Farmers and contractors with self-propelled crop sprayers need a pump that feeds the boom with water, pesticide or liquid fertiliser. The vehicle has spare hydraulic oil but no free drive shaft near the tank. The product is a centrifugal sprayer pump driven by that oil. It is bolted to a frame rail below the tank, so liquid always floods it.

Vehicles differ in oil flow, so the owner must be able to set the output at the pump with hand tools, and the setting must hold. Only two oil hoses are available. Oil pushed back up the return line must not turn the pump backwards. The water seal wears, and must be changeable without opening the oil side or unbolting the pump from the rail. Leaks must show early, and must not carry water into the oil. The pump must drain before frost.

The maker is an iron foundry with a machine shop. Its lathes leave the crests of 1/2 and 3/4 pipe threads 0.1 mm low.

| Item | Target or limit |
|---|---|
| Volume | 4,000 a year |
| Pressure, outlet shut | at least 8 bar at full oil flow |
| Flow, outlet open | at least 380 L/min |
| Liquid | up to 60 °C |
| Oil supply | up to 50 L/min; 138 bar continuous, 152 bar briefly |
| Oil return | up to 10 bar |
| Life | 1,500 h at half oil pressure |
| Size | 330 long × 200 wide × 240 mm high |
| Mass | 15 kg, lifted in by one person |
| Liquid hoses | clamp flanges: 220 inlet (rim 85, bore 50 mm), 200 outlet (rim 73, bore 38 mm) |
| Oil hoses | 1/2-14 NPT in, 3/4-14 NPT out, both female |
| Rail | two 3/8 in bolts, 110 mm apart |
| Guarding | openings to ISO 13857, fingertip |
| Works cost | at most 250 euro |

The designer's answer:

**Pressure sets the speed**

A centrifugal impeller with a shut outlet gives roughly 0.54 × density × tip speed². I aim for 9 bar to have something over the 8 bar asked, which needs about 41 m/s. At 3,000 rpm that is a 260 mm impeller, wider than the whole space. The 200 mm limit leaves about 160 mm after walls and volute, so the speed must be at least 4,900 rpm. I take a 140 mm impeller at 5,600 rpm.

The motor must then swallow less than 50 L/min at 5,600 rpm, or under 8.9 cm³ a turn. I choose 7.8 cm³, which uses 44 L/min and leaves some for leakage and adjustment. At 138 bar it gives 13.8 × 7,800 / 2π = 17 N m. At 152 bar it gives 19 N m, less about 5% friction, so I design the shaft for 18 N m.

**One shaft for motor and pump**

A pump with its own shaft would add two 11 mm bearings and a coupling some 40 mm long, about 60 mm in all. This layout is already 299 mm long, so that one breaks the 330 mm limit. The impeller therefore sits on the nose of the motor's shaft.

For the motor, an external gear pair needs two shafts and four bearings, and a piston motor costs far more. A gerotor needs one shaft, with a needle bearing on either side of the rotors, and its rotors are plain profiles that can be pressed and sintered. The cost limit settles it. The inner rotor has six teeth and the outer seven lobes, 2.8 mm off centre and 12.65 mm wide. The swept ring, π × (20.7² − 15.1²) × 12.65, confirms about 8 cm³.

**Getting at the water seal**

If the foot were on the casing, every seal change would mean unbolting the pump. I put it on a mounting flange between casing and motor. The casing comes off forwards, levered at two notches, then the impeller nut, impeller and seal. Motor and foot stay on the rail.

Between the water seal and the motor is an open drip room. A rubber slinger throws leakage outwards and four windows let it out. They are 16 mm long and 5.5 mm wide, with the slinger 17 mm inside the outer face. ISO 13857 asks for 10 mm behind a slot of up to 6 mm. Two weep holes in the motor body show a leaking oil seal.

**Casing and flange under 9 bar**

Pressure on the 158 mm pilot pushes the casing off with 0.9 × 19,600 = 17.6 kN, or 4.4 kN on each of four 3/8 in screws. Stainless castings would resist fertiliser better, but the cost limit and the maker's own foundry point to grey iron GJL-300. The casing wall is 5.5 mm. Over some 500 cm² of skin, a 10 mm wall would add 500 × 0.45 × 7.2 g = 1.6 kg and use up most of the mass margin.

The casing is sand cast round a core. It carries three lugs for the chuck's jaws and four 1/8 NPT plugs for venting and draining. Where the diffuser starts, the passage is about 27 mm across. It widens to the 38 mm outlet, so at 380 L/min the liquid slows from about 11 to 5.6 m/s.

**A closed impeller in two mouldings**

An open impeller is one moulding, but liquid slips over its vanes and the casing must be set close to them. I choose a closed one. It cannot leave a mould in one piece, so a vaned disc and a shroud are moulded in PA6-GF30 and welded by ultrasound. Spinning stress is small: 1,360 × 41² = 2.3 MPa. A stainless hub is moulded in, so that the nut clamps metal and a Woodruff key drives metal.

The shroud's nose is turned after welding. It runs in a stainless wear ring with 0.25 mm a side over about 12 mm, which limits flow back to the inlet.

**Holding 152 bar in the motor**

The rotors turn in an iron housing 12.7 mm wide, clamped between motor body and end plate. The 0.05 mm of side play is the seal, so these faces are ground. With half of the 65 mm sealed circle under pressure, the oil parts the stack with 15.2 × 3,320 / 2 = 25 kN, or 6.3 kN a screw on average. The push is centred 13.8 mm beside and 2.8 mm below the shaft, so the worst screw, 33 mm out each way, takes 6.3 × (1 + 16.6 / 33) = 9.5 kN. Four 5/16 in screws at 20 N m clamp with about 12.5 kN each.

Oil also pushes the inner rotor sideways: 13.8 × 12.65 × 35.9 = 6.3 kN at continuous pressure, shared by the two needle bearings. They run directly on the shaft, which is hardened 440C.

Liquid pressure pulls the impeller towards the inlet with at most 0.9 × 2,170 = 2 kN. A needle thrust bearing takes this through the spacer, the seal cartridge and the ball bearing's outer ring to a retaining ring in the body.

**Two hoses, one direction, one adjuster**

A case drain would need a third hose. Instead, oil that creeps along the shaft drains to the return side through grooves and a 4 mm drilling. The lip seal then feels return pressure, so I buy one rated for 15 bar at 5 m/s. At 5,600 rpm the shaft's surface runs at 4.7 m/s.

A sprung poppet in the return adapter opens at about 0.3 bar and shuts against reverse flow. A screw with a conical tip closes a 5 mm drilling between the two oil ports. Backed out, it lets oil pass the rotors and the pump slows. A lock nut holds it over a bonded thread-seal washer.

A screw that shut off all the oil would let 50 L/min drive the pump to nearly 6,400 rpm. A 1.4 mm hole therefore runs from the screw's tip to a 3 mm cross hole in its side, and stays open when the screw is shut. With the outlet shut I estimate 40 bar across the rotors, which pushes about 6 L/min through the hole. That leaves the rotors 44 L/min, or 5,600 rpm.

**How 4,000 a year are made**

The five iron pieces are sand cast, which asks for draft and machining stock, then machined where they fit. The shaft is turned, hardened and ground. Adapters, poppet, spring keeper, seal cartridge, spacer and bypass screw are turned from free-cutting bar, and the wear ring and impeller hub from stainless. The valve's spring is coiled from wire. The slinger and the washer behind the impeller are die cut from sheet. Bearings, seals, rings, pins, key, plugs and screws are bought.

**Building it from the middle outwards**

1. Press one needle bearing and the dowels into the body, the other needle bearing into the end plate, and the wear ring into the casing.
2. Load the shaft with rear ring, thrust bearing, spacer, seal cartridge, ball bearing and front ring. Push it into the body and fit the bore ring.
3. Add drive pin, rotors, housing, end plate and screws.
4. Fit the bypass screw with its seal and nut, then the short pressure adapter, then the long tank adapter. Their hexagons pass with about 2 mm between corners.
5. Fit the slinger, bolt on the mounting flange, and push in the water seal.
6. Fit washer, key, impeller and nut, then the O-ring and casing.

**Check against the brief**

- Volume: the processes suit 4,000 a year.
- Shut-off pressure: estimated 9 bar with cold oil; to be tested, above all with hot oil, because more than about 2.5 L/min of leakage in the motor would take it below 8 bar.
- Open flow: to be tested with the bypass screw shut, because the hole in it takes more oil as the oil pressure rises. At 138 bar it would take about 11 L/min, which leaves the rotors 39 L/min, or 5,000 rpm.
- Liquid at 60 °C: to be tested on the welded nylon impeller.
- Oil at 138 and 152 bar: at nominal clamp the worst screw holds by calculation, 9.5 against 12.5 kN. Tightening scatter, the iron pieces and the shaft's fatigue at the drive pin are still to be worked out; proof test to follow.
- Oil at 50 L/min: missed with the bypass screw shut. The hole in the screw should hold about 5,600 rpm, which is to be tested, but liquid fertiliser then still overloads the casing and flange; it needs the bypass partly open. The cure stands with the weak spots below.
- Return at 10 bar: within the lip seal's rating up to 5 m/s, or 6,000 rpm; above that, to be tested.
- Life at half pressure: estimated 3,000 h or more for the needle bearings; the thrust bearing's is still to be worked out, and both are to be tested.
- Size: met, 299 × 181 × 217.5 mm.
- Mass: estimated at 12 to 13.5 kg; to be weighed.
- Clamp flanges: made to the given sizes; rims to be gauged against customers' clamps.
- Oil threads: sizes met, but form missed, as crests are 0.1 mm below the standard. They need a smaller bore and a full-form taper tap, or the buyer must be asked; like all NPT threads, they need sealant.
- Rail bolts: met, 11 mm holes 110 mm apart.
- Guarding: met as drawn, 5.5 mm slots with 17 mm behind them. But they are cast, and over 6 mm they would need 20 mm, so they must be milled to width.
- Cost: not costed, which must be done before release. Iron castings, the gerotor, sintered rotors and the moulded impeller serve it.
- Seal change on the rail, two oil hoses and visible leaks: met by the layout. That no water reaches the oil is to be tested.
- Reverse flow and hold of the setting: to be tested. Setting takes only a 9/16 in spanner and a screwdriver.
- Draining: to be tested; the lowest plug leaves about 2 mm of liquid in the bottom of the casing.

Weak spots, all still open:

- At full oil pressure and speed the needle bearings last only an estimated 300 to 500 h; the buyer must say whether that will do.
- With 50 L/min and the bypass screw shut, only the 1.4 mm hole in the screw keeps the pump from nearly 6,400 rpm and 12 bar, beyond the 9 bar design load and the lip seal's speed. The hole's size rests on an estimated oil pressure, so before release it must be set by test to hold about 5,600 rpm with cold oil and still give 8 bar with hot, and 380 L/min with the outlet open. Liquid fertiliser, up to 1.3 times as dense as water, makes nearly 12 bar even at 5,600 rpm. The owner must start with the bypass open and close it only to spray pressure. One forgotten screw could thus burst the casing, so before release casing and flange must also be worked out and proof tested for 12 bar. The model doesn't have this change yet: its casing and flange are still those designed for 9 bar.
- Nothing brakes the shaft, so the return must stay open while it coasts. If the buyer can't ensure that, the motor needs a check valve from return to supply.
- The water seal must never run dry, so I must ask what stops the pump when the tank is empty.
- Iron rusts where it is machined or its paint wears, so the pump needs flushing after fertiliser, or a lasting coating on its wetted iron if owners won't flush it.

design.py (build123d, millimetres) builds the pieces and their assembly, and ends with product, the parts list, where each made piece names the folder of its shop programs. Its other words: bodies: what moves as one, the first standing still; joins: how the copies of a body hold; joints: a tree, each at 0 in the pose drawn; after: joints that move first; holds_by: the pair that keeps a setting, or hand, or load; stops: copies that meet at the end of a range; couples: gears, screws, belts and cables; springs: their two ends; order: each copy with the way it comes from, and how far; show: about six seconds of the product at work; stands: false if it is held, hung or bolted down; mounted: what a wall, door or bench holds; comes_out: pulls right out; yearly: how many are made in a year; spec: the ratings, loads, sizes and flows of such a product. Part 1 of 2:

FILE: design.py
"""Centrifugal sprayer pump on a gerotor oil motor. Each piece's Z is the shaft's axis, from inlet to motor, and its Y is up."""
from math import cos, hypot, pi, radians, sin, tan

from build123d import *


# Threads: major diameter, pitch, tap drill
UNC_5_16, UNC_3_8, UNF_3_8 = (7.94, 1.411, 6.6), (9.53, 1.588, 8), (9.53, 1.058, 8.5)
UNF_3_4, UNF_7_8 = (19.05, 1.588, 17.5), (22.23, 1.814, 20.5)
NPT_1_8, NPT_1_2, NPT_3_4 = (10.24, 0.941, 8.6), (21.1, 1.814, 18.68), (26.44, 1.814, 24.02)  # ASME B1.20.1, at the mouth; the two turned ones have crests 0.1 lower
PIPE_TAPER = 1 / 16
AXIS_H, DRAFT, SPOT_T = 100, 1.5, 1.5
EDGE = 0.4  # chamfer on the cut edges that a hand meets

# Casing; z = 0 at its joint with the mounting flange
INLET_Z, OUTLET_X, OUTLET_Y, OUTLET_Z = -105, 52, 117.5, -37
INLET, OUTLET = (85, 62, 66.7, 50), (73, 55, 55.6, 38)  # 220 and 200 manifold clamp flanges: rim, neck, gasket recess, bore
RIM_T, RIM_SLOPE, RECESS_T, NECK_END = 4.5, 20, 2.5, 17.5
CASE_CORNER, CASE_MID, CASE_R, CASE_T = 72.5, 90.5, 14, 7
CASE_BOLTS, LUG_R, LUG_H, CASE_TAP, CASE_DRILL = 128, 9, 17, 18.5, 21
PRY_R, PRY_W, PRY_T, PRY_ANGLES = 92, 12, 2.5, (60, 240)  # notches to lever the casing off
PILOT_D, PILOT_H, WALL = 158, 7, 5.5
RING_D, RING_Z, RING_H, RING_GAP, RING_LEAD = 57, -51, 15, 0.25, 0.8  # the gap is a side, to nylon that has already swollen
INLET_HUB, CASE_SKIN = (45, -82.5), [(46.2, -40, 8), (66, -30.5), (66, -16.5), (86, -16.5, 2), (86.5, -2)]  # radius, z, fillet
OUTLET_BOSS = [(29 - EDGE, NECK_END), (29, NECK_END + EDGE), (29, 37, 4), (18, 48.5)]  # radius, depth under the outlet's face, fillet
CHAMBER, DIFFUSER = [(20, -37), (68, -25.5), (73, -14), (73, -1)], [(OUTLET[3] / 2, -1), (OUTLET[3] / 2, 24), (12.5, 47)]
WEB, WEB_Z = [(-3, 70, 4), (-3, 90, 4), (30, 87.5, 60), (70, 72, 9), (76, 52, 4), (50, 50, 4)], -21
JAW_LUG, JAW_Z = [(76, -9, 3), (90, -9, 3), (90, 9, 3), (76, 9, 3)], -38.5
VOLUTE_Z = -15
VOLUTE = [(10, 68, 12, 17), (50, 68, 12.5, 18), (90, 68, 13, 19), (135, 68, 13.5, 20.5), (180, 68, 14.5, 22), (225, 67.5, 15.5, 22.5),
          (270, 67, 16.5, 23), (300, 66.5, 17, 24.5), (330, 66, 17.5, 27), (360, 65.5, 18, 31)]  # angle, radius, half width, depth
DUCT = [(36, 58, -27.5, 18, 24), (74, OUTLET_X, OUTLET_Z, 19, 19.5)]  # y, x, z, half width, depth
TONGUE, TONGUE_R = (44.5, 56, -22.5), 7
PLUG_R, PLUG_BOSS_R, PLUG_TAP, PLUG_DRILL = 72.5, 8, 12, 14
PLUGS = [(0, PLUG_R, -38.5), (-PLUG_R, 0, -38.5), (0, -PLUG_R, -38.5), (PLUG_R, 0, -48)]

# Mounting flange; z as for the casing
PLATE_T, EAR_T, SPOT_D, BOX_W, BOX_R, BOX_Z, WINDOW_W, WINDOW_T = 8, 7.5, 20, 66, 7.5, 47.5, 16, 5.5
LEG_Z, FOOT_W, FOOT_T, FOOT_Z, FOOT_HOLES, FOOT_HOLE_Z, FOOT_HOLE_D = 2, 150, 12.5, 46.5, 110, 32, 11
MOTOR_BOLTS, SPIGOT_D, SPIGOT_H, BOX_TAP, BOX_DRILL = 50.8, 45.25, 2.5, 16.5, 19  # four-bolt motor flange, 2 in square
SEAT_D, SEAT_Z, SEAT_H, THROAT_D, DRIP_D, DRIP_Z = 31.75, 30, 10.3, 19, 40, 36  # 5/8 in mechanical seal
SEAL_CONE, RIB_FOOT, RIB_TOP, RIB_T = [(46, 16, 8), (31, 39)], 41.5, 30, 9
DISH_R, SEAL_ROOM = 76, [(46, -9.5), (24, 21.5, 5), (13.5, 21.5)]  # the plate is dished against the pressure
CASE_GROOVE = (154, -5.2, 3.3)  # root diameter, z, width; it stretches its O-ring by 1.3%
CLEAR_5_16, CLEAR_3_8 = 8.5, 10.3

# Motor; z = 0 at each piece's front face
BODY_L, BODY_FLANGE, BODY_PLATE, TAP_EXIT, NECK_R, HOUSING_T = 55, 6.5, 38.5, 38.7, 23, 12.7
MOTOR_CORNER, MOTOR_MID, MOTOR_DROP, TAB_Y, END_BOLTS = (40.5, 40.5), (42, 44), 1, 47, 66
NECK, NECK_PAD, NECK_COLLAR = [(NECK_R, 4), (NECK_R, 25, 14), (31, 41)], (26, 11), [(25.5, 4), (25.5, 15.5, 1.5), (22, 17)]
SIDE_RIB, TOP_RIB = [(4, 29, 29), (41, 39, 39)], [(6, 31, 32), (17, 38, 35.5), (41, 42, 42)]  # z, reach to either side
DRAIN_BOSS, DRAIN_BOSS_Z = [(12, 0), (11, 42.8, 1)], 28.5
TAB_W, BOSS_R, GATE_PAD_Y, GATE_PAD_T, NOTCH_R, END_STEP, PIP_W, PIP_H = 20, 11, 16, 8, 8.5, 0.5, 6, 2.5
BACK_SPOT_D, BACK_SPOTS, BACK_SPOT_T = 50, 73, 5
END_T, END_CORNER_T, END_SEAT, END_PART, END_SPOT_D, BOSS_X = 33.5, 28, 23, 14.8, 13, 47
SHAFT_D, BALL_D, BALL_W, BALL_Z, BALL_GRIP = 15.875, 34.925, 11.11, 2, 0.01
NEEDLE_D, NEEDLE_GRIP, NEEDLE_W, POCKET_T, THRUST_D, THRUST_Z = 20.64, 0.06, 19.05, 20, 30, 35.3  # a drawn cup takes its size from its seat
NEEDLE_SINK, NEEDLE_LEAD = 0.6, 0.35  # the cups lie under the rotor faces and leave the drains open
BORE_GROOVE = (37.1, BALL_Z - 1.4, 1.4)
CARTRIDGE_Z, CARTRIDGE_L, LIP_D, LIP_W, SPACER_T, THRUST_T = BALL_Z + BALL_W, 13.5, 25.4, 6.35, 2, 5.15
STEP_D, STEP_Z = 33.4, CARTRIDGE_Z + 7  # the rear O-ring passes ring groove and weep holes untouched, and seals in this step
CARTRIDGE_GROOVES = [(32.5, 1.2, 2), (31, 4.2, 2.6), (31, 10, 2)]  # O-ring, drain, O-ring
WEEP_D, WEEP_Z, WEEP_ANGLES = 2.5, 5.5, (245, 295)
LOBES, OFFSET, LOBE_CIRCLE, LOBE_R, ROOT_R, ROTOR_D = 7, 2.8, 26, 8, 24, 57  # 7.8 cm3 a turn
ROTOR_T, ROTOR_BORE, TIP_PLAY, ROTOR_PLAY = HOUSING_T - 0.05, SHAFT_D + 0.03, 0.06, 0.1
KIDNEY_R, KIDNEY_W, KIDNEY_T, SHADOW_T = 19.5, 8, 8, 2
KIDNEY_ENDS = (-49, 67)  # each land is as wide as the pocket that crosses it: 17.6 at the largest, 7.2 at full mesh
DRAIN_T, DRAIN_D, DRAIN_X = 1.5, 4, 14.5
FACE_RING, FACE_GROOVE_W, FACE_GROOVE_T = 60, 2.5, 1.55
DOWELS, DOWEL_T, DOWEL_GRIP = [(-20, 35, 6), (20, -35, 5)], 7, 0.01  # x, y, diameter; tight in the body only
DOWEL_PLAY = (0.02, 0.06)  # the large dowel locates, the small one only stops turning
PORT_X, PORT_Y, PORT_DRILL, PORT_CONE, PORT_ANGLE, STUD_NECK = 18.5, -15.5, 27.5, 2.5, 15, 3
PRESSURE = dict(x=-PORT_X, stud=UNF_3_4, reach=11.1, tap=17.5, mouth=20.6, neck=16.4, cord=2.2, hexagon=28.58, length=28, pipe=NPT_1_2)  # SAE J1926 -8
TANK = dict(x=PORT_X, stud=UNF_7_8, reach=12.7, tap=20.5, mouth=23.9, neck=19.2, cord=2.5, hexagon=31.75, length=45, pipe=NPT_3_4)  # SAE J1926 -10
OIL_D, PIPE_TAP, PIPE_DRILL = 12, 15, 18.5
VALVE_D, VALVE_Z, POPPET_L, POPPET_BORE, POPPET_HOLE_D, POPPET_HOLE_Z, LIFT, KEEPER_D, KEEPER_T = 18, 3, 16, 11, 5.5, 6, 3, 20, 3
SPRING_D, SPRING_WIRE, SPRING_L, SPRING_FREE, SPRING_Z = 13, 0.9, 10, 13, 10.5  # opens at 0.3 bar
BYPASS_D, BYPASS_DRILL, BYPASS_SEAT, BYPASS_TAP, BYPASS_L, STEM_D, STEM_L, SLOT_W, SLOT_T = 5, 59, 5, 17, 60, 7.5, 28, 1.5, 2.5
BLEED_D, BLEED_CROSS_D, BLEED_Z = 1.4, 3, 5  # lets some oil pass the shut bypass screw, against overspeed

# Shaft and impeller; z as for the casing
HOUSING_Z = BOX_Z + BODY_L
END_Z = HOUSING_Z + HOUSING_T
SPACER_Z = BOX_Z + CARTRIDGE_Z + CARTRIDGE_L
NOSE_D, NOSE_PLAY, NOSE_Z, HUB_D, HUB_L, SHAFT_END = 12.7, 0.03, -30, 22, 20, END_Z + NEEDLE_W
SEAL_D, CLIP_T = 15.85, 0.9  # the ball bearing slides freely over the water seal's land
CLIP_Z = (BOX_Z + BALL_Z - CLIP_T, SPACER_Z + SPACER_T + THRUST_T)
SHAFT_GROOVES = [(14.9, z - 0.1, CLIP_T + 0.1) for z in CLIP_Z]  # the stack between the rings has 0.1 of end float
KEY_D, KEY_W, KEY_H, KEY_X, KEY_Z, KEYWAY_X = 12.7, 3.18, 5.16, 9.13, -10, 8.1  # Woodruff key 404
PIN_D, PIN_L, PIN_SEAT, PIN_Z = 4, 12, 11, HOUSING_Z + HOUSING_T / 2
IMPELLER_R, EYE_R, SKIN, DISC_Z, TIP_Z, EYE_Z = 70, 23.5, 3, -13.5, -20.5, -27.5
VANES, VANE_T, VANE, PEG_D = 6, 3.6, [(30, 0), (49, -48), (67.5, -82)], 2.4  # radius and angle along a vane
VANE_ROOT_R = SKIN / 2
BAND_D, BAND_Z, BAND_END, BAND_STOCK = 52.6, RING_Z + 1, -34, 0.4  # the shroud's band runs in the wear ring, and is turned true after welding
WELD_TONGUE, WELD_GROOVE = (1.9, 1.1), (1.6, 1.3)  # width, height: an ultrasonic shear joint, 0.3 tight
SLINGER, SEAL_WASHER = (32, 15.5, 2.5), (25, SEAL_D, 1.5)  # outside, bore, thickness


def polar(r, angle):
    return r * cos(radians(angle)), r * sin(radians(angle))


def square(side):
    return [(x * side / 2, y * side / 2) for x, y in ((1, 1), (-1, 1), (-1, -1), (1, -1))]


def outline(*corners):
    """A face through (x, y) or (x, y, corner radius)."""
    with BuildSketch() as s:
        Polygon(*[c[:2] for c in corners], align=None)
        for x, y, r in (c for c in corners if len(c) == 3):
            fillet(s.vertices().sort_by_distance((x, y, 0))[0], r)
    return s.sketch


def turned(*corners):
    """A round body from its half section in (radius, z)."""
    with BuildPart() as p:
        with BuildSketch(Plane.XZ):
            add(outline(*corners))
        revolve(axis=Axis.Z)
    return p.part


def solid(*corners):
    """The same, filled to the axis."""
    return turned((0, corners[0][1]), *corners, (0, corners[-1][1]))


def ring(outside, bore, height, z=0):
    return turned((bore / 2, z), (outside / 2, z), (outside / 2, z + height), (bore / 2, z + height))


def drilled(d, depth):
    """A hole from z = 0 down, with the drill's point."""
    return turned((0, 0), (d / 2, 0), (d / 2, -depth), (0, -depth - d / 2 * tan(radians(20))))


def tapped(thread, tap, depth):
    return drilled(thread[2], depth) + ring(thread[0], 0, -tap)


def countersink(d, way=-1):
    """Breaks the mouth of a hole that runs that way from z = 0."""
    return solid((d / 2 + 2 * EDGE, -way * EDGE), (d / 2 - EDGE, 2 * way * EDGE))


def rim_of(part, z):
    """The outline of the largest flat face at that height."""
    return part.faces().filter_by(Plane.XY).filter_by_position(Axis.Z, z - 0.01, z + 0.01).sort_by(SortBy.AREA)[-1].outer_wire()


def pipe_cone(d, *heights, mouth=0):
    """A pipe thread's taper in (radius, z), at these heights over the mouth, where it is d across."""
    return [((d + h * PIPE_TAPER) / 2, mouth + h) for h in heights]


def barrel(corner, mid, radius):
    """A square with bowed sides."""
    (x, y), (a, b) = corner, mid
    with BuildSketch() as s:
        with BuildLine():
            for k in (1, -1):
                ThreePointArc((k * x, -y), (k * a, 0), (k * x, y))
                ThreePointArc((-x, k * y), (0, k * b), (x, k * y))
        make_face()
        fillet(s.vertices(), radius)
    return s.sketch


def drafted(face, start, end, angle=DRAFT, edge=0):
    """A face drawn from z = start to end, narrowing on the way, with its far edge rounded."""
    with BuildPart() as p:
        with BuildSketch(Plane.XY.offset(start)):
            add(face)
        extrude(amount=end - start)
        draft(p.faces().filter_by(Plane.XY, reverse=True), Plane((0, 0, start), z_dir=(0, 0, end - start)), angle)
        if edge:
            fillet(p.edges().group_by(Axis.Z)[-(end > start)], edge)
    return p.part


def blend(builder, shape, radius):
    """Adds a shape to a casting, with a fillet where they meet."""
    add(shape)
    fillet(builder.edges(Select.NEW), radius)


def hexagon(flats, height):
    """A hexagon on z = 0 with its corners chamfered."""
    r, c = flats / 2, flats / 14
    with BuildPart() as p:
        with BuildSketch():
            RegularPolygon(r, 6, major_radius=False)
        extrude(amount=height)
        add(solid((r - 0.3, 0), (r * 1.2, c), (r * 1.2, height - c), (r - 0.3, height)), mode=Mode.INTERSECT)
    return p.part


def clamp_flange(rim, neck, recess, bore):
    """Outside and inside of a clamp flange, in (radius, depth under its face)."""
    flank = [(r, RIM_T + (rim / 2 - r) * tan(radians(RIM_SLOPE))) for r in (rim / 2 - EDGE, neck / 2)]
    return ([(rim / 2 - 0.5, 0), (rim / 2, 0.5), (rim / 2, RIM_T - EDGE), *flank, (neck / 2, NECK_END)],
            [(recess / 2 + EDGE, 0), (recess / 2, EDGE), (recess / 2, RECESS_T), (bore / 2 + EDGE, RECESS_T), (bore / 2, RECESS_T + EDGE)])


CASE_FACE = barrel((CASE_CORNER,) * 2, (CASE_MID,) * 2, CASE_R)
MOTOR_FACE = Pos(0, -MOTOR_DROP) * barrel(MOTOR_CORNER, MOTOR_MID, 3)
BODY_FACE = barrel((39.5, 39.5), (41.5, 43.5), 6)
BODY_FRONT = outline(*[(k * (BOX_W / 2 + out), k * y, *r) for k in (1, -1) for out, y, *r in ((-0.4, -BOX_W / 2, BOX_R), (0.4, 0), (-0.4, BOX_W / 2, BOX_R))])
OUTLET_FACE = Plane((OUTLET_X, OUTLET_Y, OUTLET_Z), x_dir=(1, 0, 0), z_dir=(0, -1, 0))
INLET_OUT, INLET_IN = ([(r, INLET_Z + z) for r, z in side] for side in clamp_flange(*INLET))
INLET_OUT += [INLET_HUB]
CASE_BORE = [(PILOT_D / 2 + 1.2, 0), (PILOT_D / 2, -1.9), (PILOT_D / 2, -PILOT_H - 1)]
RING_BORE = [(RING_D / 2, -30), (RING_D / 2, RING_Z), (INLET[3] / 2, RING_Z)]


def volute_section(wall, centre, angle, half, front, back):
    """Two half ellipses."""
    w = half - wall
    halves = [Bezier((0, k * w), (2 * depth, k * w), (2 * depth, -k * w), (0, -k * w), weights=[3, 1, 1, 3]) for depth, k in ((wall - front, 1), (back - wall, -1))]
    return Plane(centre, x_dir=(0, 0, 1), z_dir=(*polar(1, angle + 90), 0)) * Face(Wire(halves))


def volute(wall):
    """The widening spiral and the duct that rises from it, that much under their skin."""
    spiral = [volute_section(wall, (*polar(r, angle), VOLUTE_Z), angle, half, depth, -VOLUTE_Z - 3.5) for angle, r, half, depth in VOLUTE]
    duct = [volute_section(wall, (x, y, z), 0, half, depth, depth) for y, x, z, half, depth in DUCT]
    with BuildPart() as p:
        loft(spiral)
        loft(spiral[-1:] + duct)
    return p.part


def casing_outside():
    with BuildPart() as p:
        add(solid(*INLET_OUT, *CASE_SKIN))
        blend(p, [Pos(*at) * solid((LUG_R, -LUG_H, 1.5), (LUG_R + 0.4, -2)) for at in square(CASE_BOLTS)[1:]], 3)  # screw lugs
        blend(p, drafted(CASE_FACE, 0, -CASE_T), 0.8)
        add(volute(0))
        with Locations(OUTLET_FACE):
            add(solid(*clamp_flange(*OUTLET)[0], *OUTLET_BOSS))
        add(drafted(outline(*WEB), -2, WEB_Z, 3, edge=2))  # web behind the outlet
        with PolarLocations(0, 3):
            add(drafted(outline(*JAW_LUG), -2, JAW_Z, edge=1.5))
        for x, y, z in PLUGS:
            with Locations((x, y)):
                add(solid((PLUG_BOSS_R, z, 1), (PLUG_BOSS_R + 0.5, -20)))
    return p.part


def casing_inside():
    with BuildPart() as p:
        add(solid(*CHAMBER))
        add(volute(WALL))
        with Locations(OUTLET_FACE):
            add(solid(*DIFFUSER))
        with Locations(TONGUE):  # blunts the cutwater
            Sphere(TONGUE_R)
        with Locations(square(CASE_BOLTS)[0]):  # keeps a wall round the blind screw hole
            add(solid((LUG_R, -CASE_DRILL - WALL, 5), (LUG_R, 0)), mode=Mode.SUBTRACT)
    return p.part


def make_casing():
    with BuildPart() as p:
        add(casing_outside())
        add(casing_inside(), mode=Mode.SUBTRACT)
        add([solid(*CASE_BORE), solid(*RING_BORE, *INLET_IN[::-1])], mode=Mode.SUBTRACT)
        with Locations(OUTLET_FACE):
            add(solid(*clamp_flange(*OUTLET)[1]), mode=Mode.SUBTRACT)
        with Locations(*square(CASE_BOLTS)[1:]):
            add(ring(UNC_3_8[0], 0, -LUG_H) + Pos(0, 0, -LUG_H) * countersink(UNC_3_8[0], 1), mode=Mode.SUBTRACT)
        with Locations(square(CASE_BOLTS)[0]):  # blind behind the duct
            add(tapped(UNC_3_8, CASE_TAP, CASE_DRILL), mode=Mode.SUBTRACT)
        with Locations(*[Location(at, (180, 0, 0)) for at in PLUGS]):  # 1/8-27 NPT
            add(drilled(NPT_1_8[2], PLUG_DRILL) + solid(*pipe_cone(NPT_1_8[0], 0, -PLUG_TAP)) + countersink(NPT_1_8[0]), mode=Mode.SUBTRACT)
        with BuildSketch():
            with Locations(*[Location(polar(PRY_R + PRY_W / 2, a), a) for a in PRY_ANGLES]):
                SlotCenterToCenter(PRY_W, PRY_W)
        extrude(amount=-PRY_T, mode=Mode.SUBTRACT)
        chamfer(rim_of(p.part, 0).edges(), EDGE)
    return p.part


PILOT = [(PILOT_D / 2 - 0.5, -PILOT_H), (PILOT_D / 2 - 0.05, 0.8 - PILOT_H), (PILOT_D / 2 - 0.05, 0)]
SEAT_BORE = [(SEAT_D / 2 + 1, 20.5), (SEAT_D / 2, 23), (SEAT_D / 2, SEAT_Z), (THROAT_D / 2, SEAT_Z)]


def foot():
    """The leg, the foot and its two splayed ribs, with stock under the sole."""
    w, sole, top = FOOT_W / 2, -AXIS_H - 3, FOOT_T + 0.8 - AXIS_H
    with BuildPart() as p:
        half = [(w, sole), (w, top), (RIB_FOOT, top, 3), (RIB_TOP, -RIB_TOP), (RIB_TOP - RIB_T, -RIB_TOP), (RIB_FOOT - RIB_T, top, 3)]
        add(drafted(outline(*half, *[(-c[0], *c[1:]) for c in half[::-1]]), LEG_Z, FOOT_Z))
        ends = p.edges().group_by(Axis.Z)[-1].sort_by(Axis.X)
        fillet([ends[0], ends[-1]], 13)
        with BuildSketch(Plane.YZ):
            add(outline((top + 2, FOOT_Z), (-28, 40), (-28, FOOT_Z)))
        extrude(amount=w, both=True, mode=Mode.SUBTRACT)
        add(drafted(outline((-w, sole), (w, sole), (w, -50), (-w, -50)), LEG_Z, PLATE_T))
    return p.part


def flange_casting(stock=0):
    with BuildPart() as p:
        add([drafted(CASE_FACE, LEG_Z, z) for z in (-stock, PLATE_T)])
        fillet(p.edges().group_by(Axis.Z)[-1], 2)
        box = drafted(outline(*[(x, y, BOX_R) for x, y in square(BOX_W)]), BOX_Z + stock, PLATE_T, -DRAFT)  # carries the motor
        add(solid((DISH_R, PLATE_T), *SEAL_CONE))
        blend(p, box, 3)
        blend(p, foot(), 2)
        add(solid(*PILOT))
        add(solid(*SEAL_ROOM), mode=Mode.SUBTRACT)
        for angle in range(0, 360, 90):  # drain windows
            with BuildSketch(Plane((*polar(DRIP_D / 4, angle), 0), (*polar(1, angle + 90), 0), (*polar(1, angle), 0))):
                w, z = WINDOW_W / 2, BOX_Z - WINDOW_T
                add(outline((-w, z, 2), (w, z, 2), (w + 0.3, BOX_Z + 4), (-w - 0.3, BOX_Z + 4)))
            extrude(amount=BOX_W / 2, mode=Mode.SUBTRACT)
    return p.part


def make_mounting_flange():
    with BuildPart() as p:
        add(flange_casting())
        split(bisect_by=Plane.XZ.offset(AXIS_H), keep=Keep.BOTTOM)
        root, z, width = CASE_GROOVE
        add([solid(*SEAT_BORE, (THROAT_D / 2, DRIP_Z), (DRIP_D / 2, DRIP_Z), (DRIP_D / 2, BOX_Z)), ring(PILOT_D, root, width, z)], mode=Mode.SUBTRACT)
        add(ring(SPIGOT_D, 0, -SPIGOT_H - 0.5, BOX_Z), mode=Mode.SUBTRACT)
        with Locations(*square(CASE_BOLTS)):
            add(ring(CLEAR_3_8, 0, EAR_T) + ring(SPOT_D, 0, SPOT_T, EAR_T), mode=Mode.SUBTRACT)
        with Locations(*[(x, y, BOX_Z) for x, y in square(MOTOR_BOLTS)]):
            add(tapped(UNC_5_16, BOX_TAP, BOX_DRILL), mode=Mode.SUBTRACT)
        with BuildSketch(Plane.XZ.offset(AXIS_H)):
            with Locations((-FOOT_HOLES / 2, FOOT_HOLE_Z), (FOOT_HOLES / 2, FOOT_HOLE_Z)):
                Circle(FOOT_HOLE_D / 2)
        extrude(amount=-FOOT_T - 2, mode=Mode.SUBTRACT)
        chamfer(p.faces().sort_by(Axis.Y)[0].edges(), EDGE)
        with Locations(*[Plane((k * FOOT_HOLES / 2, FOOT_T - AXIS_H, FOOT_HOLE_Z), z_dir=(0, 1, 0)) for k in (-1, 1)]):
            add(countersink(FOOT_HOLE_D), mode=Mode.SUBTRACT)
    return p.part


def port_face(depth, plays):
    """What is sunk into a face beside the rotors, about z = 0: kidneys, a drain to the return side, the O-ring groove, dowel holes."""
    with BuildPart() as p:
        with BuildSketch():
            low, high = KIDNEY_ENDS
            for start in (low, 180 - high):
                with BuildLine(mode=Mode.PRIVATE) as arc:
                    CenterArc((0, -OFFSET / 2), KIDNEY_R, start, high - low)
                SlotArc(arc.wire(), KIDNEY_W)
        extrude(amount=-depth)
        add(solid((NEEDLE_D / 2 + NEEDLE_LEAD, 0), (NEEDLE_D / 2 - NEEDLE_LEAD, -2 * NEEDLE_SINK)))  # leads the cup in
        with BuildSketch():
            Rectangle(KIDNEY_R, KIDNEY_W, align=(Align.MIN, Align.CENTER))
        extrude(amount=-DRAIN_T)
        with Locations((0, -OFFSET)):
            add(ring(FACE_RING + 2 * FACE_GROOVE_W, FACE_RING, -FACE_GROOVE_T))
        for (x, y, d), play in zip(DOWELS, plays):
            with Locations((x, y)):
                add(ring(d + play, 0, -DOWEL_T) + drilled(d - 0.2, DOWEL_T + 1))
        mirror(about=Plane.XY)
    return p.part


SPIGOT = [(SPIGOT_D / 2 - 0.5, -SPIGOT_H), (SPIGOT_D / 2 - 0.025, 0.5 - SPIGOT_H), (SPIGOT_D / 2 - 0.025, 0)]
BODY_BORE = [(BALL_D / 2 + 0.5, -SPIGOT_H), (BALL_D / 2, 1.2 - SPIGOT_H), (BALL_D / 2, STEP_Z), (STEP_D / 2, STEP_Z + 2), (STEP_D / 2, CARTRIDGE_Z + CARTRIDGE_L),
             (THRUST_D / 2, CARTRIDGE_Z + CARTRIDGE_L), (THRUST_D / 2, THRUST_Z), (NEEDLE_D / 2, THRUST_Z), (NEEDLE_D / 2, BODY_L + 3)]
GROOVE_RAMP = [(BALL_D / 2, BALL_Z + 0.9), (BALL_D / 2 + 0.5, BALL_Z)]  # leads the front O-ring out of the ring groove
DRAIN_L = BODY_L - THRUST_Z + 2


def rib(across, stations):
    """A pair of ribs that widen toward the rear flange."""
    with BuildPart() as p:
        for z, a, b in stations:
            with BuildSketch(Plane((0, 0, z), across, (0, 0, 1))):
                add(outline((0, 4.3), (-a, 3.2, 2.5), (-a, -3.2, 2.5), (0, -4.3), (b, -3.2, 2.5), (b, 3.2, 2.5)))
        loft()
    return p.part


def body_neck():
    with BuildPart() as p:
        add(solid(*NECK))
        blend(p, Plane((0, 0, DRAIN_BOSS_Z), z_dir=(0, 1, 0)) * solid(*DRAIN_BOSS), 3)  # blind boss for a case drain
        x, y = NECK_PAD
        blend(p, drafted(outline((x + 1.3, 0), (x, y, 3), (-x, y, 3), (-x - 1.3, 0), (-x, -y, 3), (x, -y, 3)), NECK[0][1], NECK[-1][1], 0), 2)
        blend(p, rib((1, 0, 0), SIDE_RIB), 1.5)
    return p.part


def body_casting():
    """Parted in the plane of its side ribs."""
    with BuildPart() as p:
        front, back = BODY_FLANGE + SPOT_T, BODY_PLATE - 0.6
        with BuildSketch():
            add(BODY_FRONT)
        extrude(amount=12)
        with BuildSketch(Plane.XY.offset(BODY_L)):
            add(BODY_FACE)
        extrude(amount=-20)
        with BuildSketch(Plane.YZ):  # draft between the flanges
            add(outline((0, front + 0.9), (46, front - 0.3), (46, back + 1.2), (0, back), (-46, back + 1.2), (-46, front - 0.3)))
        extrude(amount=50, both=True, mode=Mode.SUBTRACT)
        blend(p, body_neck(), 1.5)
        add(rib((0, 1, 0), TOP_RIB))
        add([solid(*NECK_COLLAR), solid(*SPIGOT)])
    return p.part


def make_motor_body():
    with BuildPart() as p:
        add(body_casting())
        for z in (0, BODY_L):
            chamfer(rim_of(p.part, z).edges(), EDGE)
        root, z, width = BORE_GROOVE
        add([solid(*BODY_BORE), ring(root, 0, width, z), solid(*GROOVE_RAMP)], mode=Mode.SUBTRACT)
        with Locations((0, 0, BODY_L)):
            add(port_face(SHADOW_T, [-DOWEL_GRIP] * 2), mode=Mode.SUBTRACT)
        with Locations((DRAIN_X, 0, BODY_L)):  # vents the lip seal's room past the cup to the return side
            add(drilled(DRAIN_D, DRAIN_L), mode=Mode.SUBTRACT)
        with Locations(*square(BACK_SPOTS)):
            add(ring(BACK_SPOT_D, 0, BACK_SPOT_T, BODY_FLANGE), mode=Mode.SUBTRACT)
        seats = p.edges().filter_by(Plane.XY).filter_by_position(Axis.Z, BODY_FLANGE - 0.01, BODY_FLANGE + 0.01)
        chamfer(seats.sort_by(SortBy.LENGTH)[:-4], EDGE)  # all but the feet of the four steps
        with Locations(*square(MOTOR_BOLTS)):
            add(ring(CLEAR_5_16, 0, BODY_FLANGE), mode=Mode.SUBTRACT)
        with Locations(*square(END_BOLTS)):
            add(ring(UNC_5_16[0], 0, -20, BODY_L) + Pos(0, 0, TAP_EXIT) * countersink(UNC_5_16[0], 1), mode=Mode.SUBTRACT)
        with Locations(*[Plane((0, 0, CARTRIDGE_Z + WEEP_Z), z_dir=(*polar(1, a), 0)) for a in WEEP_ANGLES]):
            add(ring(WEEP_D, 0, 25), mode=Mode.SUBTRACT)
    return p.part


def housing_face():
    with BuildSketch() as s:
        add(MOTOR_FACE)
        with Locations((0, TAB_Y)):  # the tab marks the top
            RectangleRounded(TAB_W, 8, 1, align=(Align.CENTER, Align.MAX))
    return s.sketch


def make_gerotor_housing():
    with BuildPart() as p:
        add([drafted(housing_face(), HOUSING_T / 2, z) for z in (0, HOUSING_T)])
        for z in (0, HOUSING_T):
            chamfer(rim_of(p.part, z).edges(), EDGE)
        for places, d in [([(0, -OFFSET)], ROTOR_D), (square(END_BOLTS), CLEAR_5_16), *[([(x, y)], d + play) for (x, y, d), play in zip(DOWELS, DOWEL_PLAY)]]:
            with Locations(*places):
                Hole(d / 2)
    return p.part


BYPASS = Plane((0, PORT_Y, END_PART), x_dir=(0, 1, 0), z_dir=(1, 0, 0))


def end_casting(stock=0):
    with BuildSketch() as pad:  # carries the ports, notched for the screw heads
        with Locations((0, -MOTOR_DROP)):
            add(barrel([v - 0.6 for v in MOTOR_CORNER], [v - 0.6 for v in MOTOR_MID], 3))
        with Locations(*square(END_BOLTS + 3 * NOTCH_R)):
            RectangleRounded(5 * NOTCH_R, 5 * NOTCH_R, NOTCH_R, mode=Mode.SUBTRACT)
    with BuildPart() as p:
        add(drafted(MOTOR_FACE, END_PART, -stock))
        with Locations((0, -MOTOR_DROP)):  # steps out at the parting
            add(drafted(barrel([v + END_STEP for v in MOTOR_CORNER], [v + END_STEP for v in MOTOR_MID], 3), END_PART, END_CORNER_T))
        add(drafted(pad.sketch, END_CORNER_T, END_T + stock, 3))
        add(BYPASS * turned((0, -BOSS_X - 0.5), (BOSS_R, -BOSS_X, 2), (BOSS_R, BOSS_X + 0.8 * stock), (0, BOSS_X + stock)))
        add(drafted(outline((9 - BOSS_X, PORT_Y), (9 - BOSS_X, GATE_PAD_Y + 7), (0.5 - BOSS_X, GATE_PAD_Y, 3), (0.5 - BOSS_X, PORT_Y)), END_PART, END_PART + GATE_PAD_T, 3, edge=1.5))
        add(drafted(outline((1 - BOSS_X, PORT_Y - PIP_W / 2), (1 - BOSS_X, PORT_Y + PIP_W / 2), (-BOSS_X - PIP_H, PORT_Y, 1)), END_PART, END_PART - BOSS_R + 2))  # the pip runs to the parting
    return p.part


def port_seat(port):
    """SAE J1926-1: the cone that wedges the O-ring, then 45 degrees down to the thread."""
    foot, core = port["mouth"] / 2 - PORT_CONE * tan(radians(PORT_ANGLE)), port["stud"][2] / 2
    return [(port["mouth"] / 2, 0), (foot, -PORT_CONE), (core, core - foot - PORT_CONE)]


def make_end_plate():
    with BuildPart() as p:
        add(end_casting())
        for z in (0, END_T):
            chamfer(rim_of(p.part, z).edges(), EDGE)
        chamfer(p.faces().sort_by(Axis.X)[-1].edges(), EDGE)  # the bypass boss
        add(port_face(KIDNEY_T, DOWEL_PLAY) + ring(NEEDLE_D, 0, POCKET_T), mode=Mode.SUBTRACT)
        with Locations(*square(END_BOLTS)):
            add(ring(CLEAR_5_16, 0, END_SEAT) + ring(END_SPOT_D, 0, END_T, END_SEAT) + Pos(0, 0, END_CORNER_T) * countersink(END_SPOT_D), mode=Mode.SUBTRACT)
        for port in (PRESSURE, TANK):
            with Locations((port["x"], PORT_Y, END_T)):
                add(solid(*port_seat(port)), mode=Mode.SUBTRACT)
                Hole(port["stud"][0] / 2, port["tap"])
                Hole(port["stud"][2] / 2, PORT_DRILL)
        with Locations(BYPASS.offset(BOSS_X)):
            CounterBoreHole(UNF_3_8[2] / 2, UNF_3_8[0] / 2, BYPASS_TAP, BOSS_X - BYPASS_SEAT)
            add(drilled(BYPASS_D, BYPASS_DRILL), mode=Mode.SUBTRACT)
    return p.part


def rotor_flank(t):
    """The inner rotor's outline: the trochoid of a lobe's centre, less the lobe's radius and the play."""
    nx, ny = (LOBE_CIRCLE * f(t) + OFFSET * LOBES * f(LOBES * t) for f in (cos, sin))
    k = (LOBE_R + TIP_PLAY) / hypot(nx, ny)
    return LOBE_CIRCLE * cos(t) + OFFSET * cos(LOBES * t) - k * nx, LOBE_CIRCLE * sin(t) + OFFSET * sin(LOBES * t) - k * ny


def make_inner_rotor(stock=0):
    with BuildPart() as p:
        with BuildSketch(Plane.XY.offset(-stock)):
            with BuildLine():
                for tooth in range(LOBES - 1):
                    Spline(*[rotor_flank((tooth + k / 32) * 2 * pi / (LOBES - 1)) for k in range(33)])
            make_face()
            Circle(ROTOR_BORE / 2 - stock, mode=Mode.SUBTRACT)
            with Locations((SHAFT_D / 2, 0)):
                Circle(PIN_D / 2 + 0.03, mode=Mode.SUBTRACT)
        extrude(amount=ROTOR_T + 2 * stock, dir=(0, 0, 1))
    return p.part


def make_outer_rotor(stock=0):
    with BuildPart() as p:
        with BuildSketch(Plane.XY.offset(-stock)):
            Circle((ROTOR_D - ROTOR_PLAY) / 2 + stock)
            with BuildSketch(mode=Mode.SUBTRACT) as pockets:
                Circle(ROOT_R)
                with PolarLocations(LOBE_CIRCLE, LOBES, 90):
                    Circle(LOBE_R, mode=Mode.SUBTRACT)
                fillet([v for v in pockets.vertices() if abs(hypot(v.X, v.Y) - ROOT_R) < 0.01], 1)
        extrude(amount=ROTOR_T + 2 * stock)
    return p.part


def shaft_profile(stock=0):
    thread, nose, r = UNF_3_8[0] / 2, (NOSE_D - NOSE_PLAY) / 2 + stock, SHAFT_D / 2 + stock
    return [(thread - 0.8, NOSE_Z), (thread, NOSE_Z + 0.8), (thread, 2.5 - HUB_L), (nose - 0.4, 2.5 - HUB_L), (nose, 2.9 - HUB_L), (nose, 0),
            (SHAFT_D / 2 - 0.3, 0), (r, 0.8 + 3 * stock), (r, SHAFT_END - 0.8 - 2 * stock), (SHAFT_D / 2 - 0.4, SHAFT_END)]


NOSE_RELIEF = (8, -HUB_L, 2.5)


def make_shaft():
    with BuildPart() as p:
        add([solid(*shaft_profile()), ring(SHAFT_D + BALL_GRIP, 0, BALL_W, BOX_Z + BALL_Z)])
        add([ring(20, root, width, z) for root, z, width in (NOSE_RELIEF, (SEAL_D, 0, CLIP_Z[0]), *SHAFT_GROOVES)], mode=Mode.SUBTRACT)
        with Locations((KEY_X, 0, KEY_Z)):
            Cylinder(KEY_D / 2, KEY_W, rotation=(90, 0, 0), mode=Mode.SUBTRACT)
        with Locations((SHAFT_D / 2, 0, PIN_Z)):
            Cylinder(PIN_D / 2, PIN_SEAT, mode=Mode.SUBTRACT)
            with Locations((0, 0, -PIN_SEAT / 2), (0, 0, PIN_SEAT / 2)):
                Sphere(PIN_D / 2, mode=Mode.SUBTRACT)
    return p.part


HUB_GROOVE = (HUB_D - 1.5, -8.5, 2)


def make_impeller_hub():
    """Knurled and grooved, to key it in the moulding."""
    with BuildPart() as p:
        add(ring(HUB_D, NOSE_D, -HUB_L))
        add(ring(HUB_D, HUB_GROOVE[0], HUB_GROOVE[2], HUB_GROOVE[1]), mode=Mode.SUBTRACT)
        Box(KEYWAY_X, KEY_W, 2 * HUB_L, align=(Align.MIN, Align.CENTER, Align.CENTER), mode=Mode.SUBTRACT)
    return p.part


def vanes(width, rise=0, taper=0):
    """Curved walls from the disc to that much beyond the shroud's inside."""
    with BuildPart() as p:
        with BuildSketch(Plane.XY.offset(DISC_Z)):
            with BuildLine(mode=Mode.PRIVATE) as arc:
                ThreePointArc(*[polar(*v) for v in VANE])
            with PolarLocations(0, VANES):
                SlotArc(arc.wire(), width)
        extrude(amount=EYE_Z - rise - DISC_Z, taper=taper)
        add(solid((EYE_R, EYE_Z - rise), (IMPELLER_R, TIP_Z - rise), (IMPELLER_R, 0)), mode=Mode.INTERSECT)
    return p.part


def make_impeller_disc():
    """As moulded: in welding, the flanks of each vane's tongue melt, and fill the floor of its groove in the shroud."""
    with BuildPart() as p:
        add([vanes(VANE_T, taper=1), vanes(*WELD_TONGUE)])
        with PolarLocations(VANE[1][0], VANES, VANE[1][1]):  # pegs locate the shroud for welding
            add(ring(PEG_D, 0, -4, TIP_Z - 1.5))
        hub, back, over = HUB_D / 2, DISC_Z + SKIN, IMPELLER_R + VANE_ROOT_R
        add(turned((hub, -19), (hub + 2.8, -19, 1), (hub + 3, DISC_Z, 1.5), (over, DISC_Z), (over, back), (VANE[0][0], back), (hub + 3, back + 1.5, 1.5),
                   (hub + 2.8, -3, 1), (hub, -3)))
        floor = p.edges().filter_by_position(Axis.Z, DISC_Z - 0.01, DISC_Z + 0.01)
        fillet([e for e in floor if EYE_R < hypot(e.center().X, e.center().Y) < IMPELLER_R], VANE_ROOT_R)
        add(ring(2 * IMPELLER_R, 0, BAND_Z), mode=Mode.INTERSECT)  # the vanes' root fillets run out at the rim
        add(ring(HUB_D, HUB_GROOVE[0], HUB_GROOVE[2], HUB_GROOVE[1]))
    return p.part


SHROUD_IN = [(EYE_R - 0.3, BAND_Z), (EYE_R, EYE_Z, 4.5), (IMPELLER_R, TIP_Z)]
BAND = [(BAND_D / 2 - RING_LEAD, BAND_Z), (BAND_D / 2, BAND_Z + 1.2), (BAND_D / 2, BAND_END)]


def make_impeller_shroud(moulded=False):
    with BuildPart() as p:
        r = BAND_D / 2 + BAND_STOCK
        add(turned(*SHROUD_IN, (IMPELLER_R, TIP_Z - SKIN), (r + 0.2, EYE_Z - 2.6, 1.5), (r, BAND_Z)))
        if not moulded:
            add(turned(*BAND, (r + 1, BAND_END), (r + 1, BAND_Z)), mode=Mode.SUBTRACT)
        add(vanes(*WELD_GROOVE), mode=Mode.SUBTRACT)
        with PolarLocations(VANE[1][0], VANES, VANE[1][1]):
            Hole(PEG_D / 2 + 0.05)
    return p.part


# Turned pieces: outside and bore, each from its front end
WEAR_RING = ([(RING_D / 2 - 0.3, 0), (RING_D / 2 + 0.035, 1), (RING_D / 2 + 0.035, RING_H)],
             [(BAND_D / 2 + RING_GAP, 0), (BAND_D / 2 + RING_GAP, RING_H - 1.2), (BAND_D / 2 + RING_GAP + RING_LEAD, RING_H)])
CARTRIDGE = ([(BALL_D / 2 - 0.03, 0), (BALL_D / 2 - 0.03, WEEP_Z), (STEP_D / 2 - 0.04, WEEP_Z), (STEP_D / 2 - 0.04, CARTRIDGE_L - 0.4), (STEP_D / 2 - 0.4, CARTRIDGE_L)],
             [(14, 0), (14, 1), (9, 1), (9, CARTRIDGE_L - LIP_W), (LIP_D / 2, CARTRIDGE_L - LIP_W), (LIP_D / 2, CARTRIDGE_L - 0.8), (LIP_D / 2 + 0.3, CARTRIDGE_L)])
SPACER = ([(THRUST_D / 2 - 0.1, 0), (THRUST_D / 2 - 0.1, SPACER_T)], [(8.25, 0), (8.25, SPACER_T)])
POPPET = ([(OIL_D / 2 - 1, 0), (OIL_D / 2 + 1, 2), (OIL_D / 2 + 1, 9), (VALVE_D / 2 - 0.04, 9), (VALVE_D / 2 - 0.04, POPPET_L)],
          [(0, 0), (0, 3), (POPPET_BORE / 2, 3), (POPPET_BORE / 2, SPRING_Z), (SPRING_D / 2 + 0.25, SPRING_Z), (SPRING_D / 2 + 0.25, POPPET_L)])
KEEPER = ([(KEEPER_D / 2 - 0.05, z) for z in (0, KEEPER_T)], [(SPRING_D / 2 + 0.25, 0), (SPRING_D / 2 + 0.25, 1.5), (POPPET_BORE / 2, 1.5), (POPPET_BORE / 2, KEEPER_T)])
BYPASS_SCREW = [(BYPASS_D / 2 - 1.5, -1.5), (STEM_D / 2, (STEM_D - BYPASS_D) / 2), (STEM_D / 2, STEM_L - 1), (UNF_3_8[0] / 2, STEM_L),
                (UNF_3_8[0] / 2, BYPASS_L - 0.8), (UNF_3_8[0] / 2 - 0.8, BYPASS_L)]


def sleeve(outside, bore):
    return turned(*outside, *bore[::-1])


def make_wear_ring():
    return sleeve(*WEAR_RING)


def make_seal_spacer():
    return sleeve(*SPACER)


def make_spring_keeper():
    return sleeve(*KEEPER)


def make_seal_cartridge():
    with BuildPart() as p:
        add(sleeve(*CARTRIDGE))
        add([ring(BALL_D, root, width, z) for root, z, width in CARTRIDGE_GROOVES], mode=Mode.SUBTRACT)
        with Locations((0, 0, WEEP_Z)):
            Cylinder(WEEP_D / 2, BALL_D, rotation=(90, 0, 0), mode=Mode.SUBTRACT)
    return p.part


def make_poppet():
    with BuildPart() as p:
        add(sleeve(*POPPET))
        with Locations(*[Location((0, 0, POPPET_HOLE_Z), turn) for turn in ((90, 0, 0), (0, 90, 0))]):
            Cylinder(POPPET_HOLE_D / 2, VALVE_D, mode=Mode.SUBTRACT)
    return p.part


def make_check_spring():
    return ring(SPRING_D, SPRING_D - 2 * SPRING_WIRE, SPRING_L)


def make_bypass_screw():
    with BuildPart() as p:
        add(solid(*BYPASS_SCREW))
        add(ring(BLEED_D, 0, BLEED_Z + 2, -2), mode=Mode.SUBTRACT)  # from the tip to the cross hole, which opens into the tank port
        with Locations((0, 0, BLEED_Z)):
            Cylinder(BLEED_CROSS_D / 2, 2 * STEM_D, rotation=(90, 0, 0), mode=Mode.SUBTRACT)
        with Locations((0, 0, BYPASS_L)):
            Box(12, SLOT_W, 2 * SLOT_T, mode=Mode.SUBTRACT)
    return p.part


KEEPER_Z = VALVE_Z - 1 + POPPET_L + LIFT
KEEPER_GROOVE = (21, KEEPER_Z + KEEPER_T, 1.1)  # DIN 472 ring 20 x 1
VALVE_BORE = [(KEEPER_D / 2, TANK["length"] - PIPE_DRILL), (KEEPER_D / 2, KEEPER_Z), (VALVE_D / 2, KEEPER_Z), (VALVE_D / 2, VALVE_Z), (OIL_D / 2, VALVE_Z)]


def pipe_core(port):
    """The countersink and taper bore that the pipe thread is cut in."""
    major, _, minor = port["pipe"]
    return [(major / 2 + 0.2, port["length"]), *pipe_cone(minor, -1.7, -PIPE_DRILL, mouth=port["length"])]


def adapter(port):
    with BuildPart() as p:
        r, neck, tip = port["stud"][0] / 2, port["neck"] / 2, -port["reach"]
        add(hexagon(port["hexagon"], port["length"]))
        add(solid((r - 1.2, tip), (r, tip + 1.2), (r, -STUD_NECK), (neck, -STUD_NECK), (neck, 0)))
        add(solid(*pipe_core(port)), mode=Mode.SUBTRACT)
        with Locations((0, 0, port["length"])):
            add(solid(*pipe_cone(port["pipe"][0], 0, -PIPE_TAP)), mode=Mode.SUBTRACT)
            Hole(OIL_D / 2)
    return p.part


def make_pressure_adapter():
    return adapter(PRESSURE)  # takes 1/2-14 NPT


def make_tank_adapter():
    with BuildPart() as p:
        add(adapter(TANK))  # takes 3/4-14 NPT
        root, z, width = KEEPER_GROOVE
        add(solid(*VALVE_BORE) + ring(root, 0, width, z), mode=Mode.SUBTRACT)  # its check valve stops reverse running
    return p.part


def make_slinger():
    return ring(*SLINGER)


def make_seal_washer():
    return ring(*SEAL_WASHER)


# Bought parts
CASE_SCREW_L, SCREW_L, END_SCREW_L, WASHER_T, COLLAR_T, JAM_T, PLUG_IN, NUT_TAP, SEAL_GRIP = 22.23, 19.05, 57.15, 1.6, 2.36, 5.8, 6, 12.7, 0.1
GASKET, RETAINER = (12.7, 8.2, 1.8), (19.05, 12.7, 1.6)  # rubber that reaches the thread's root, confined by its steel ring


def shank(thread, length):
    return solid((thread[0] / 2 - 0.7, -length), (thread[0] / 2, 0.7 - length), (thread[0] / 2, 0))


def pin(d, length):
    return solid((d / 2 - 0.3, 0), (d / 2, 0.5), (d / 2, length - 0.5), (d / 2 - 0.3, length))


def circlip(outside, bore, thickness):
    with BuildPart() as p:
        add(ring(outside, bore, thickness))
        with Locations((0, bore / 2)):
            Box(bore / 4, bore, 4, mode=Mode.SUBTRACT)
    return p.part


def o_ring(groove, cord):
    root, z, width = groove
    return Pos(0, 0, z + width / 2) * Torus((root + cord) / 2, cord / 2)


def make_socket_screw():
    with BuildPart() as p:
        add([shank(UNC_5_16, END_SCREW_L), solid((5.95, 0), (5.95, 7.94, 1))])
        with BuildSketch(Plane.XY.offset(7.94)):
            RegularPolygon(6.35 / 2, 6, major_radius=False)
        extrude(amount=-4, mode=Mode.SUBTRACT)
    return p.part


def make_plug():
    with BuildPart() as p:
        with Locations((0, 0, 7.5)):
            Box(7.14, 7.14, 8)
        add(solid((4.8, 0), (4.8, 10.7), (3.7, 11.5)), mode=Mode.INTERSECT)
        add(solid((4.2, -PLUG_IN), *pipe_cone(NPT_1_8[0], 0.7 - PLUG_IN, 3.7), (4.3, 4.5)))
    return p.part


def make_cap_nut():
    with BuildPart() as p:
        add([hexagon(15.88, 6.35), solid((7.5, 6.35), (7.5, 19.8, 7))])
        add(ring(UNF_3_8[0], 0, NUT_TAP), mode=Mode.SUBTRACT)
    return p.part


def make_key():
    with BuildPart() as p:
        Cylinder(KEY_D / 2, KEY_W, rotation=(90, 0, 0))
        split(bisect_by=Plane.YZ.offset(KEY_H - KEY_D / 2), keep=Keep.BOTTOM)
    return p.part


def point(z, x=0, y=0):
    return [z, x, AXIS_H + y]


def at(z, x=0, y=0):
    """Lays a piece's Z along the shaft."""
    return Location(Plane(point(z, x, y), x_dir=(0, 1, 0), z_dir=(1, 0, 0)))


def on_bypass(x):
    return at(END_Z) * Location(BYPASS.offset(x))

PORT_Z = END_Z + END_T
POPPET_Z = PORT_Z + VALVE_Z - 1
HEAD_Z = SEAL_WASHER[2]  # a friction ring; it leaves the seal head its working height of 0.718 in
FLIP = Rot(180, 0, 0)

if __name__ == "__main__":
    plug, socket_screw, washer = make_plug(), make_socket_screw(), ring(11.6, 8.1, COLLAR_T)
    casing_screw = hexagon(14.29, 6) + shank(UNC_3_8, CASE_SCREW_L)
    motor_screw = hexagon(12.7, 5.2) + shank(UNC_5_16, SCREW_L)
    needle, shaft_ring = ring(NEEDLE_D + NEEDLE_GRIP, SHAFT_D + 0.03, NEEDLE_W), circlip(19, SHAFT_GROOVES[0][0], CLIP_T)
    face_ring = Torus(FACE_RING / 2 + 1, 1)
    assembly = Compound(children=[
        at(0) * make_mounting_flange(),  # Mounting flange-1
        at(0) * make_casing(),  # Casing-1
        at(RING_Z) * make_wear_ring(),  # Wear ring-1
        at(0) * o_ring(CASE_GROOVE, 2.5),  # Casing O-ring-1
        *[at(z, x, y) * FLIP * Rot(0, 0, 15) * plug for x, y, z in PLUGS],  # Plug
        *[at(EAR_T, x, y) * casing_screw for x, y in square(CASE_BOLTS)],  # Casing screw
        at(0) * make_shaft(),  # Shaft-1
        at(0) * make_impeller_hub(),  # Impeller hub-1
        at(0) * make_impeller_disc(),  # Impeller disc-1
        at(0) * make_impeller_shroud(),  # Impeller shroud-1
        at(KEY_Z, KEY_X) * make_key(),  # Woodruff key-1
        at(-HUB_L) * FLIP * make_cap_nut(),  # Impeller nut-1
        at(0) * make_seal_washer(),  # Seal washer-1
        at(HEAD_Z) * (ring(30.9, SEAL_D - SEAL_GRIP, 15) + ring(24, 17, SEAT_Z - SEAT_H - HEAD_Z)),  # Seal head-1
        at(SEAT_Z - SEAT_H) * ring(SEAT_D + SEAL_GRIP, 17, SEAT_H),  # Seal seat-1
        at(BOX_Z - WINDOW_T - 0.5) * make_slinger(),  # Slinger-1
        at(BOX_Z) * make_motor_body(),  # Motor body-1
        *[at(BOX_Z + BODY_FLANGE, x, y) * motor_screw for x, y in square(MOTOR_BOLTS)],  # Motor screw
        at(BOX_Z + BALL_Z) * circlip(BORE_GROOVE[0], 31, -1.27),  # Bore ring-1
        *[at(z) * shaft_ring for z in CLIP_Z],  # Shaft ring
        at(BOX_Z + BALL_Z) * ring(22, SHAFT_D, BALL_W),  # Bearing inner ring-1
        at(BOX_Z + BALL_Z) * ring(BALL_D, 22.05, BALL_W),  # Bearing outer ring-1
        at(BOX_Z + CARTRIDGE_Z) * make_seal_cartridge(),  # Seal cartridge-1
        at(BOX_Z + CARTRIDGE_Z) * o_ring(CARTRIDGE_GROOVES[0], 1.5),  # Cartridge O-ring-1
        at(BOX_Z + CARTRIDGE_Z) * o_ring(CARTRIDGE_GROOVES[2], 1.5),  # Rear cartridge O-ring-1
        at(SPACER_Z - LIP_W) * ring(LIP_D + SEAL_GRIP, SHAFT_D, LIP_W),  # Lip seal-1
        at(SPACER_Z) * make_seal_spacer(),  # Seal spacer-1
        at(SPACER_Z + SPACER_T) * ring(28.58, SHAFT_D + 0.1, THRUST_T),  # Thrust bearing-1
        *[at(z) * needle for z in (HOUSING_Z - NEEDLE_W - NEEDLE_SINK, END_Z + NEEDLE_SINK)],  # Needle bearing
        at(PIN_Z - PIN_L / 2, SHAFT_D / 2) * pin(PIN_D, PIN_L),  # Drive pin-1
        at(PIN_Z - ROTOR_T / 2) * make_inner_rotor(),  # Inner rotor-1
        at(PIN_Z - ROTOR_T / 2, 0, -OFFSET) * make_outer_rotor(),  # Outer rotor-1
        at(HOUSING_Z) * make_gerotor_housing(),  # Gerotor housing-1
        at(PIN_Z - 12, *DOWELS[0][:2]) * pin(DOWELS[0][2], 24),  # Large dowel-1
        at(PIN_Z - 12, *DOWELS[1][:2]) * pin(DOWELS[1][2], 24),  # Small dowel-1
        *[at(z, 0, -OFFSET) * face_ring for z in (HOUSING_Z - FACE_GROOVE_T / 2, END_Z + FACE_GROOVE_T / 2)],  # Housing O-ring
        at(END_Z) * make_end_plate(),  # End plate-1
        *[at(END_Z + END_SEAT, x, y) * washer for x, y in square(END_BOLTS)],  # End washer
        *[at(END_Z + END_SEAT + COLLAR_T, x, y) * socket_screw for x, y in square(END_BOLTS)],  # End screw
        at(PORT_Z, -PORT_X, PORT_Y) * make_pressure_adapter(),  # Pressure adapter-1
        at(PORT_Z, PORT_X, PORT_Y) * make_tank_adapter(),  # Tank adapter-1
        at(PORT_Z, -PORT_X, PORT_Y) * o_ring((PRESSURE["neck"], 0, -PORT_CONE), PRESSURE["cord"]),  # Pressure O-ring-1
        at(PORT_Z, PORT_X, PORT_Y) * o_ring((TANK["neck"], 0, -PORT_CONE), TANK["cord"]),  # Tank O-ring-1
        at(POPPET_Z, PORT_X, PORT_Y) * make_poppet(),  # Poppet-1
        at(POPPET_Z + SPRING_Z, PORT_X, PORT_Y) * make_check_spring(),  # Check spring-1
        at(PORT_Z + KEEPER_Z, PORT_X, PORT_Y) * make_spring_keeper(),  # Spring keeper-1
        at(PORT_Z + KEEPER_GROOVE[1], PORT_X, PORT_Y) * circlip(KEEPER_GROOVE[0], 16.4, 1),  # Keeper ring-1
        on_bypass(BYPASS_SEAT) * make_bypass_screw(),  # Bypass screw-1
        on_bypass(BOSS_X) * ring(*GASKET),  # Thread gasket-1
        on_bypass(BOSS_X) * ring(*RETAINER),  # Gasket retainer-1
        on_bypass(BOSS_X + RETAINER[2]) * ring(20.6, 10.3, WASHER_T),  # Bypass washer-1
        on_bypass(BOSS_X + RETAINER[2] + WASHER_T) * (hexagon(14.29, JAM_T) - ring(UNF_3_8[0], 0, JAM_T)),  # Lock nut-1
    ])


def made(material, finish, *names):
    return {name: {"folder": name.lower().replace(" ", "_"), "material": material, "finish": finish} for name in names}


def bought(name, finish="steel", material="steel", **more):
    return {"bought": name, "finish": finish, "material": material, **more}
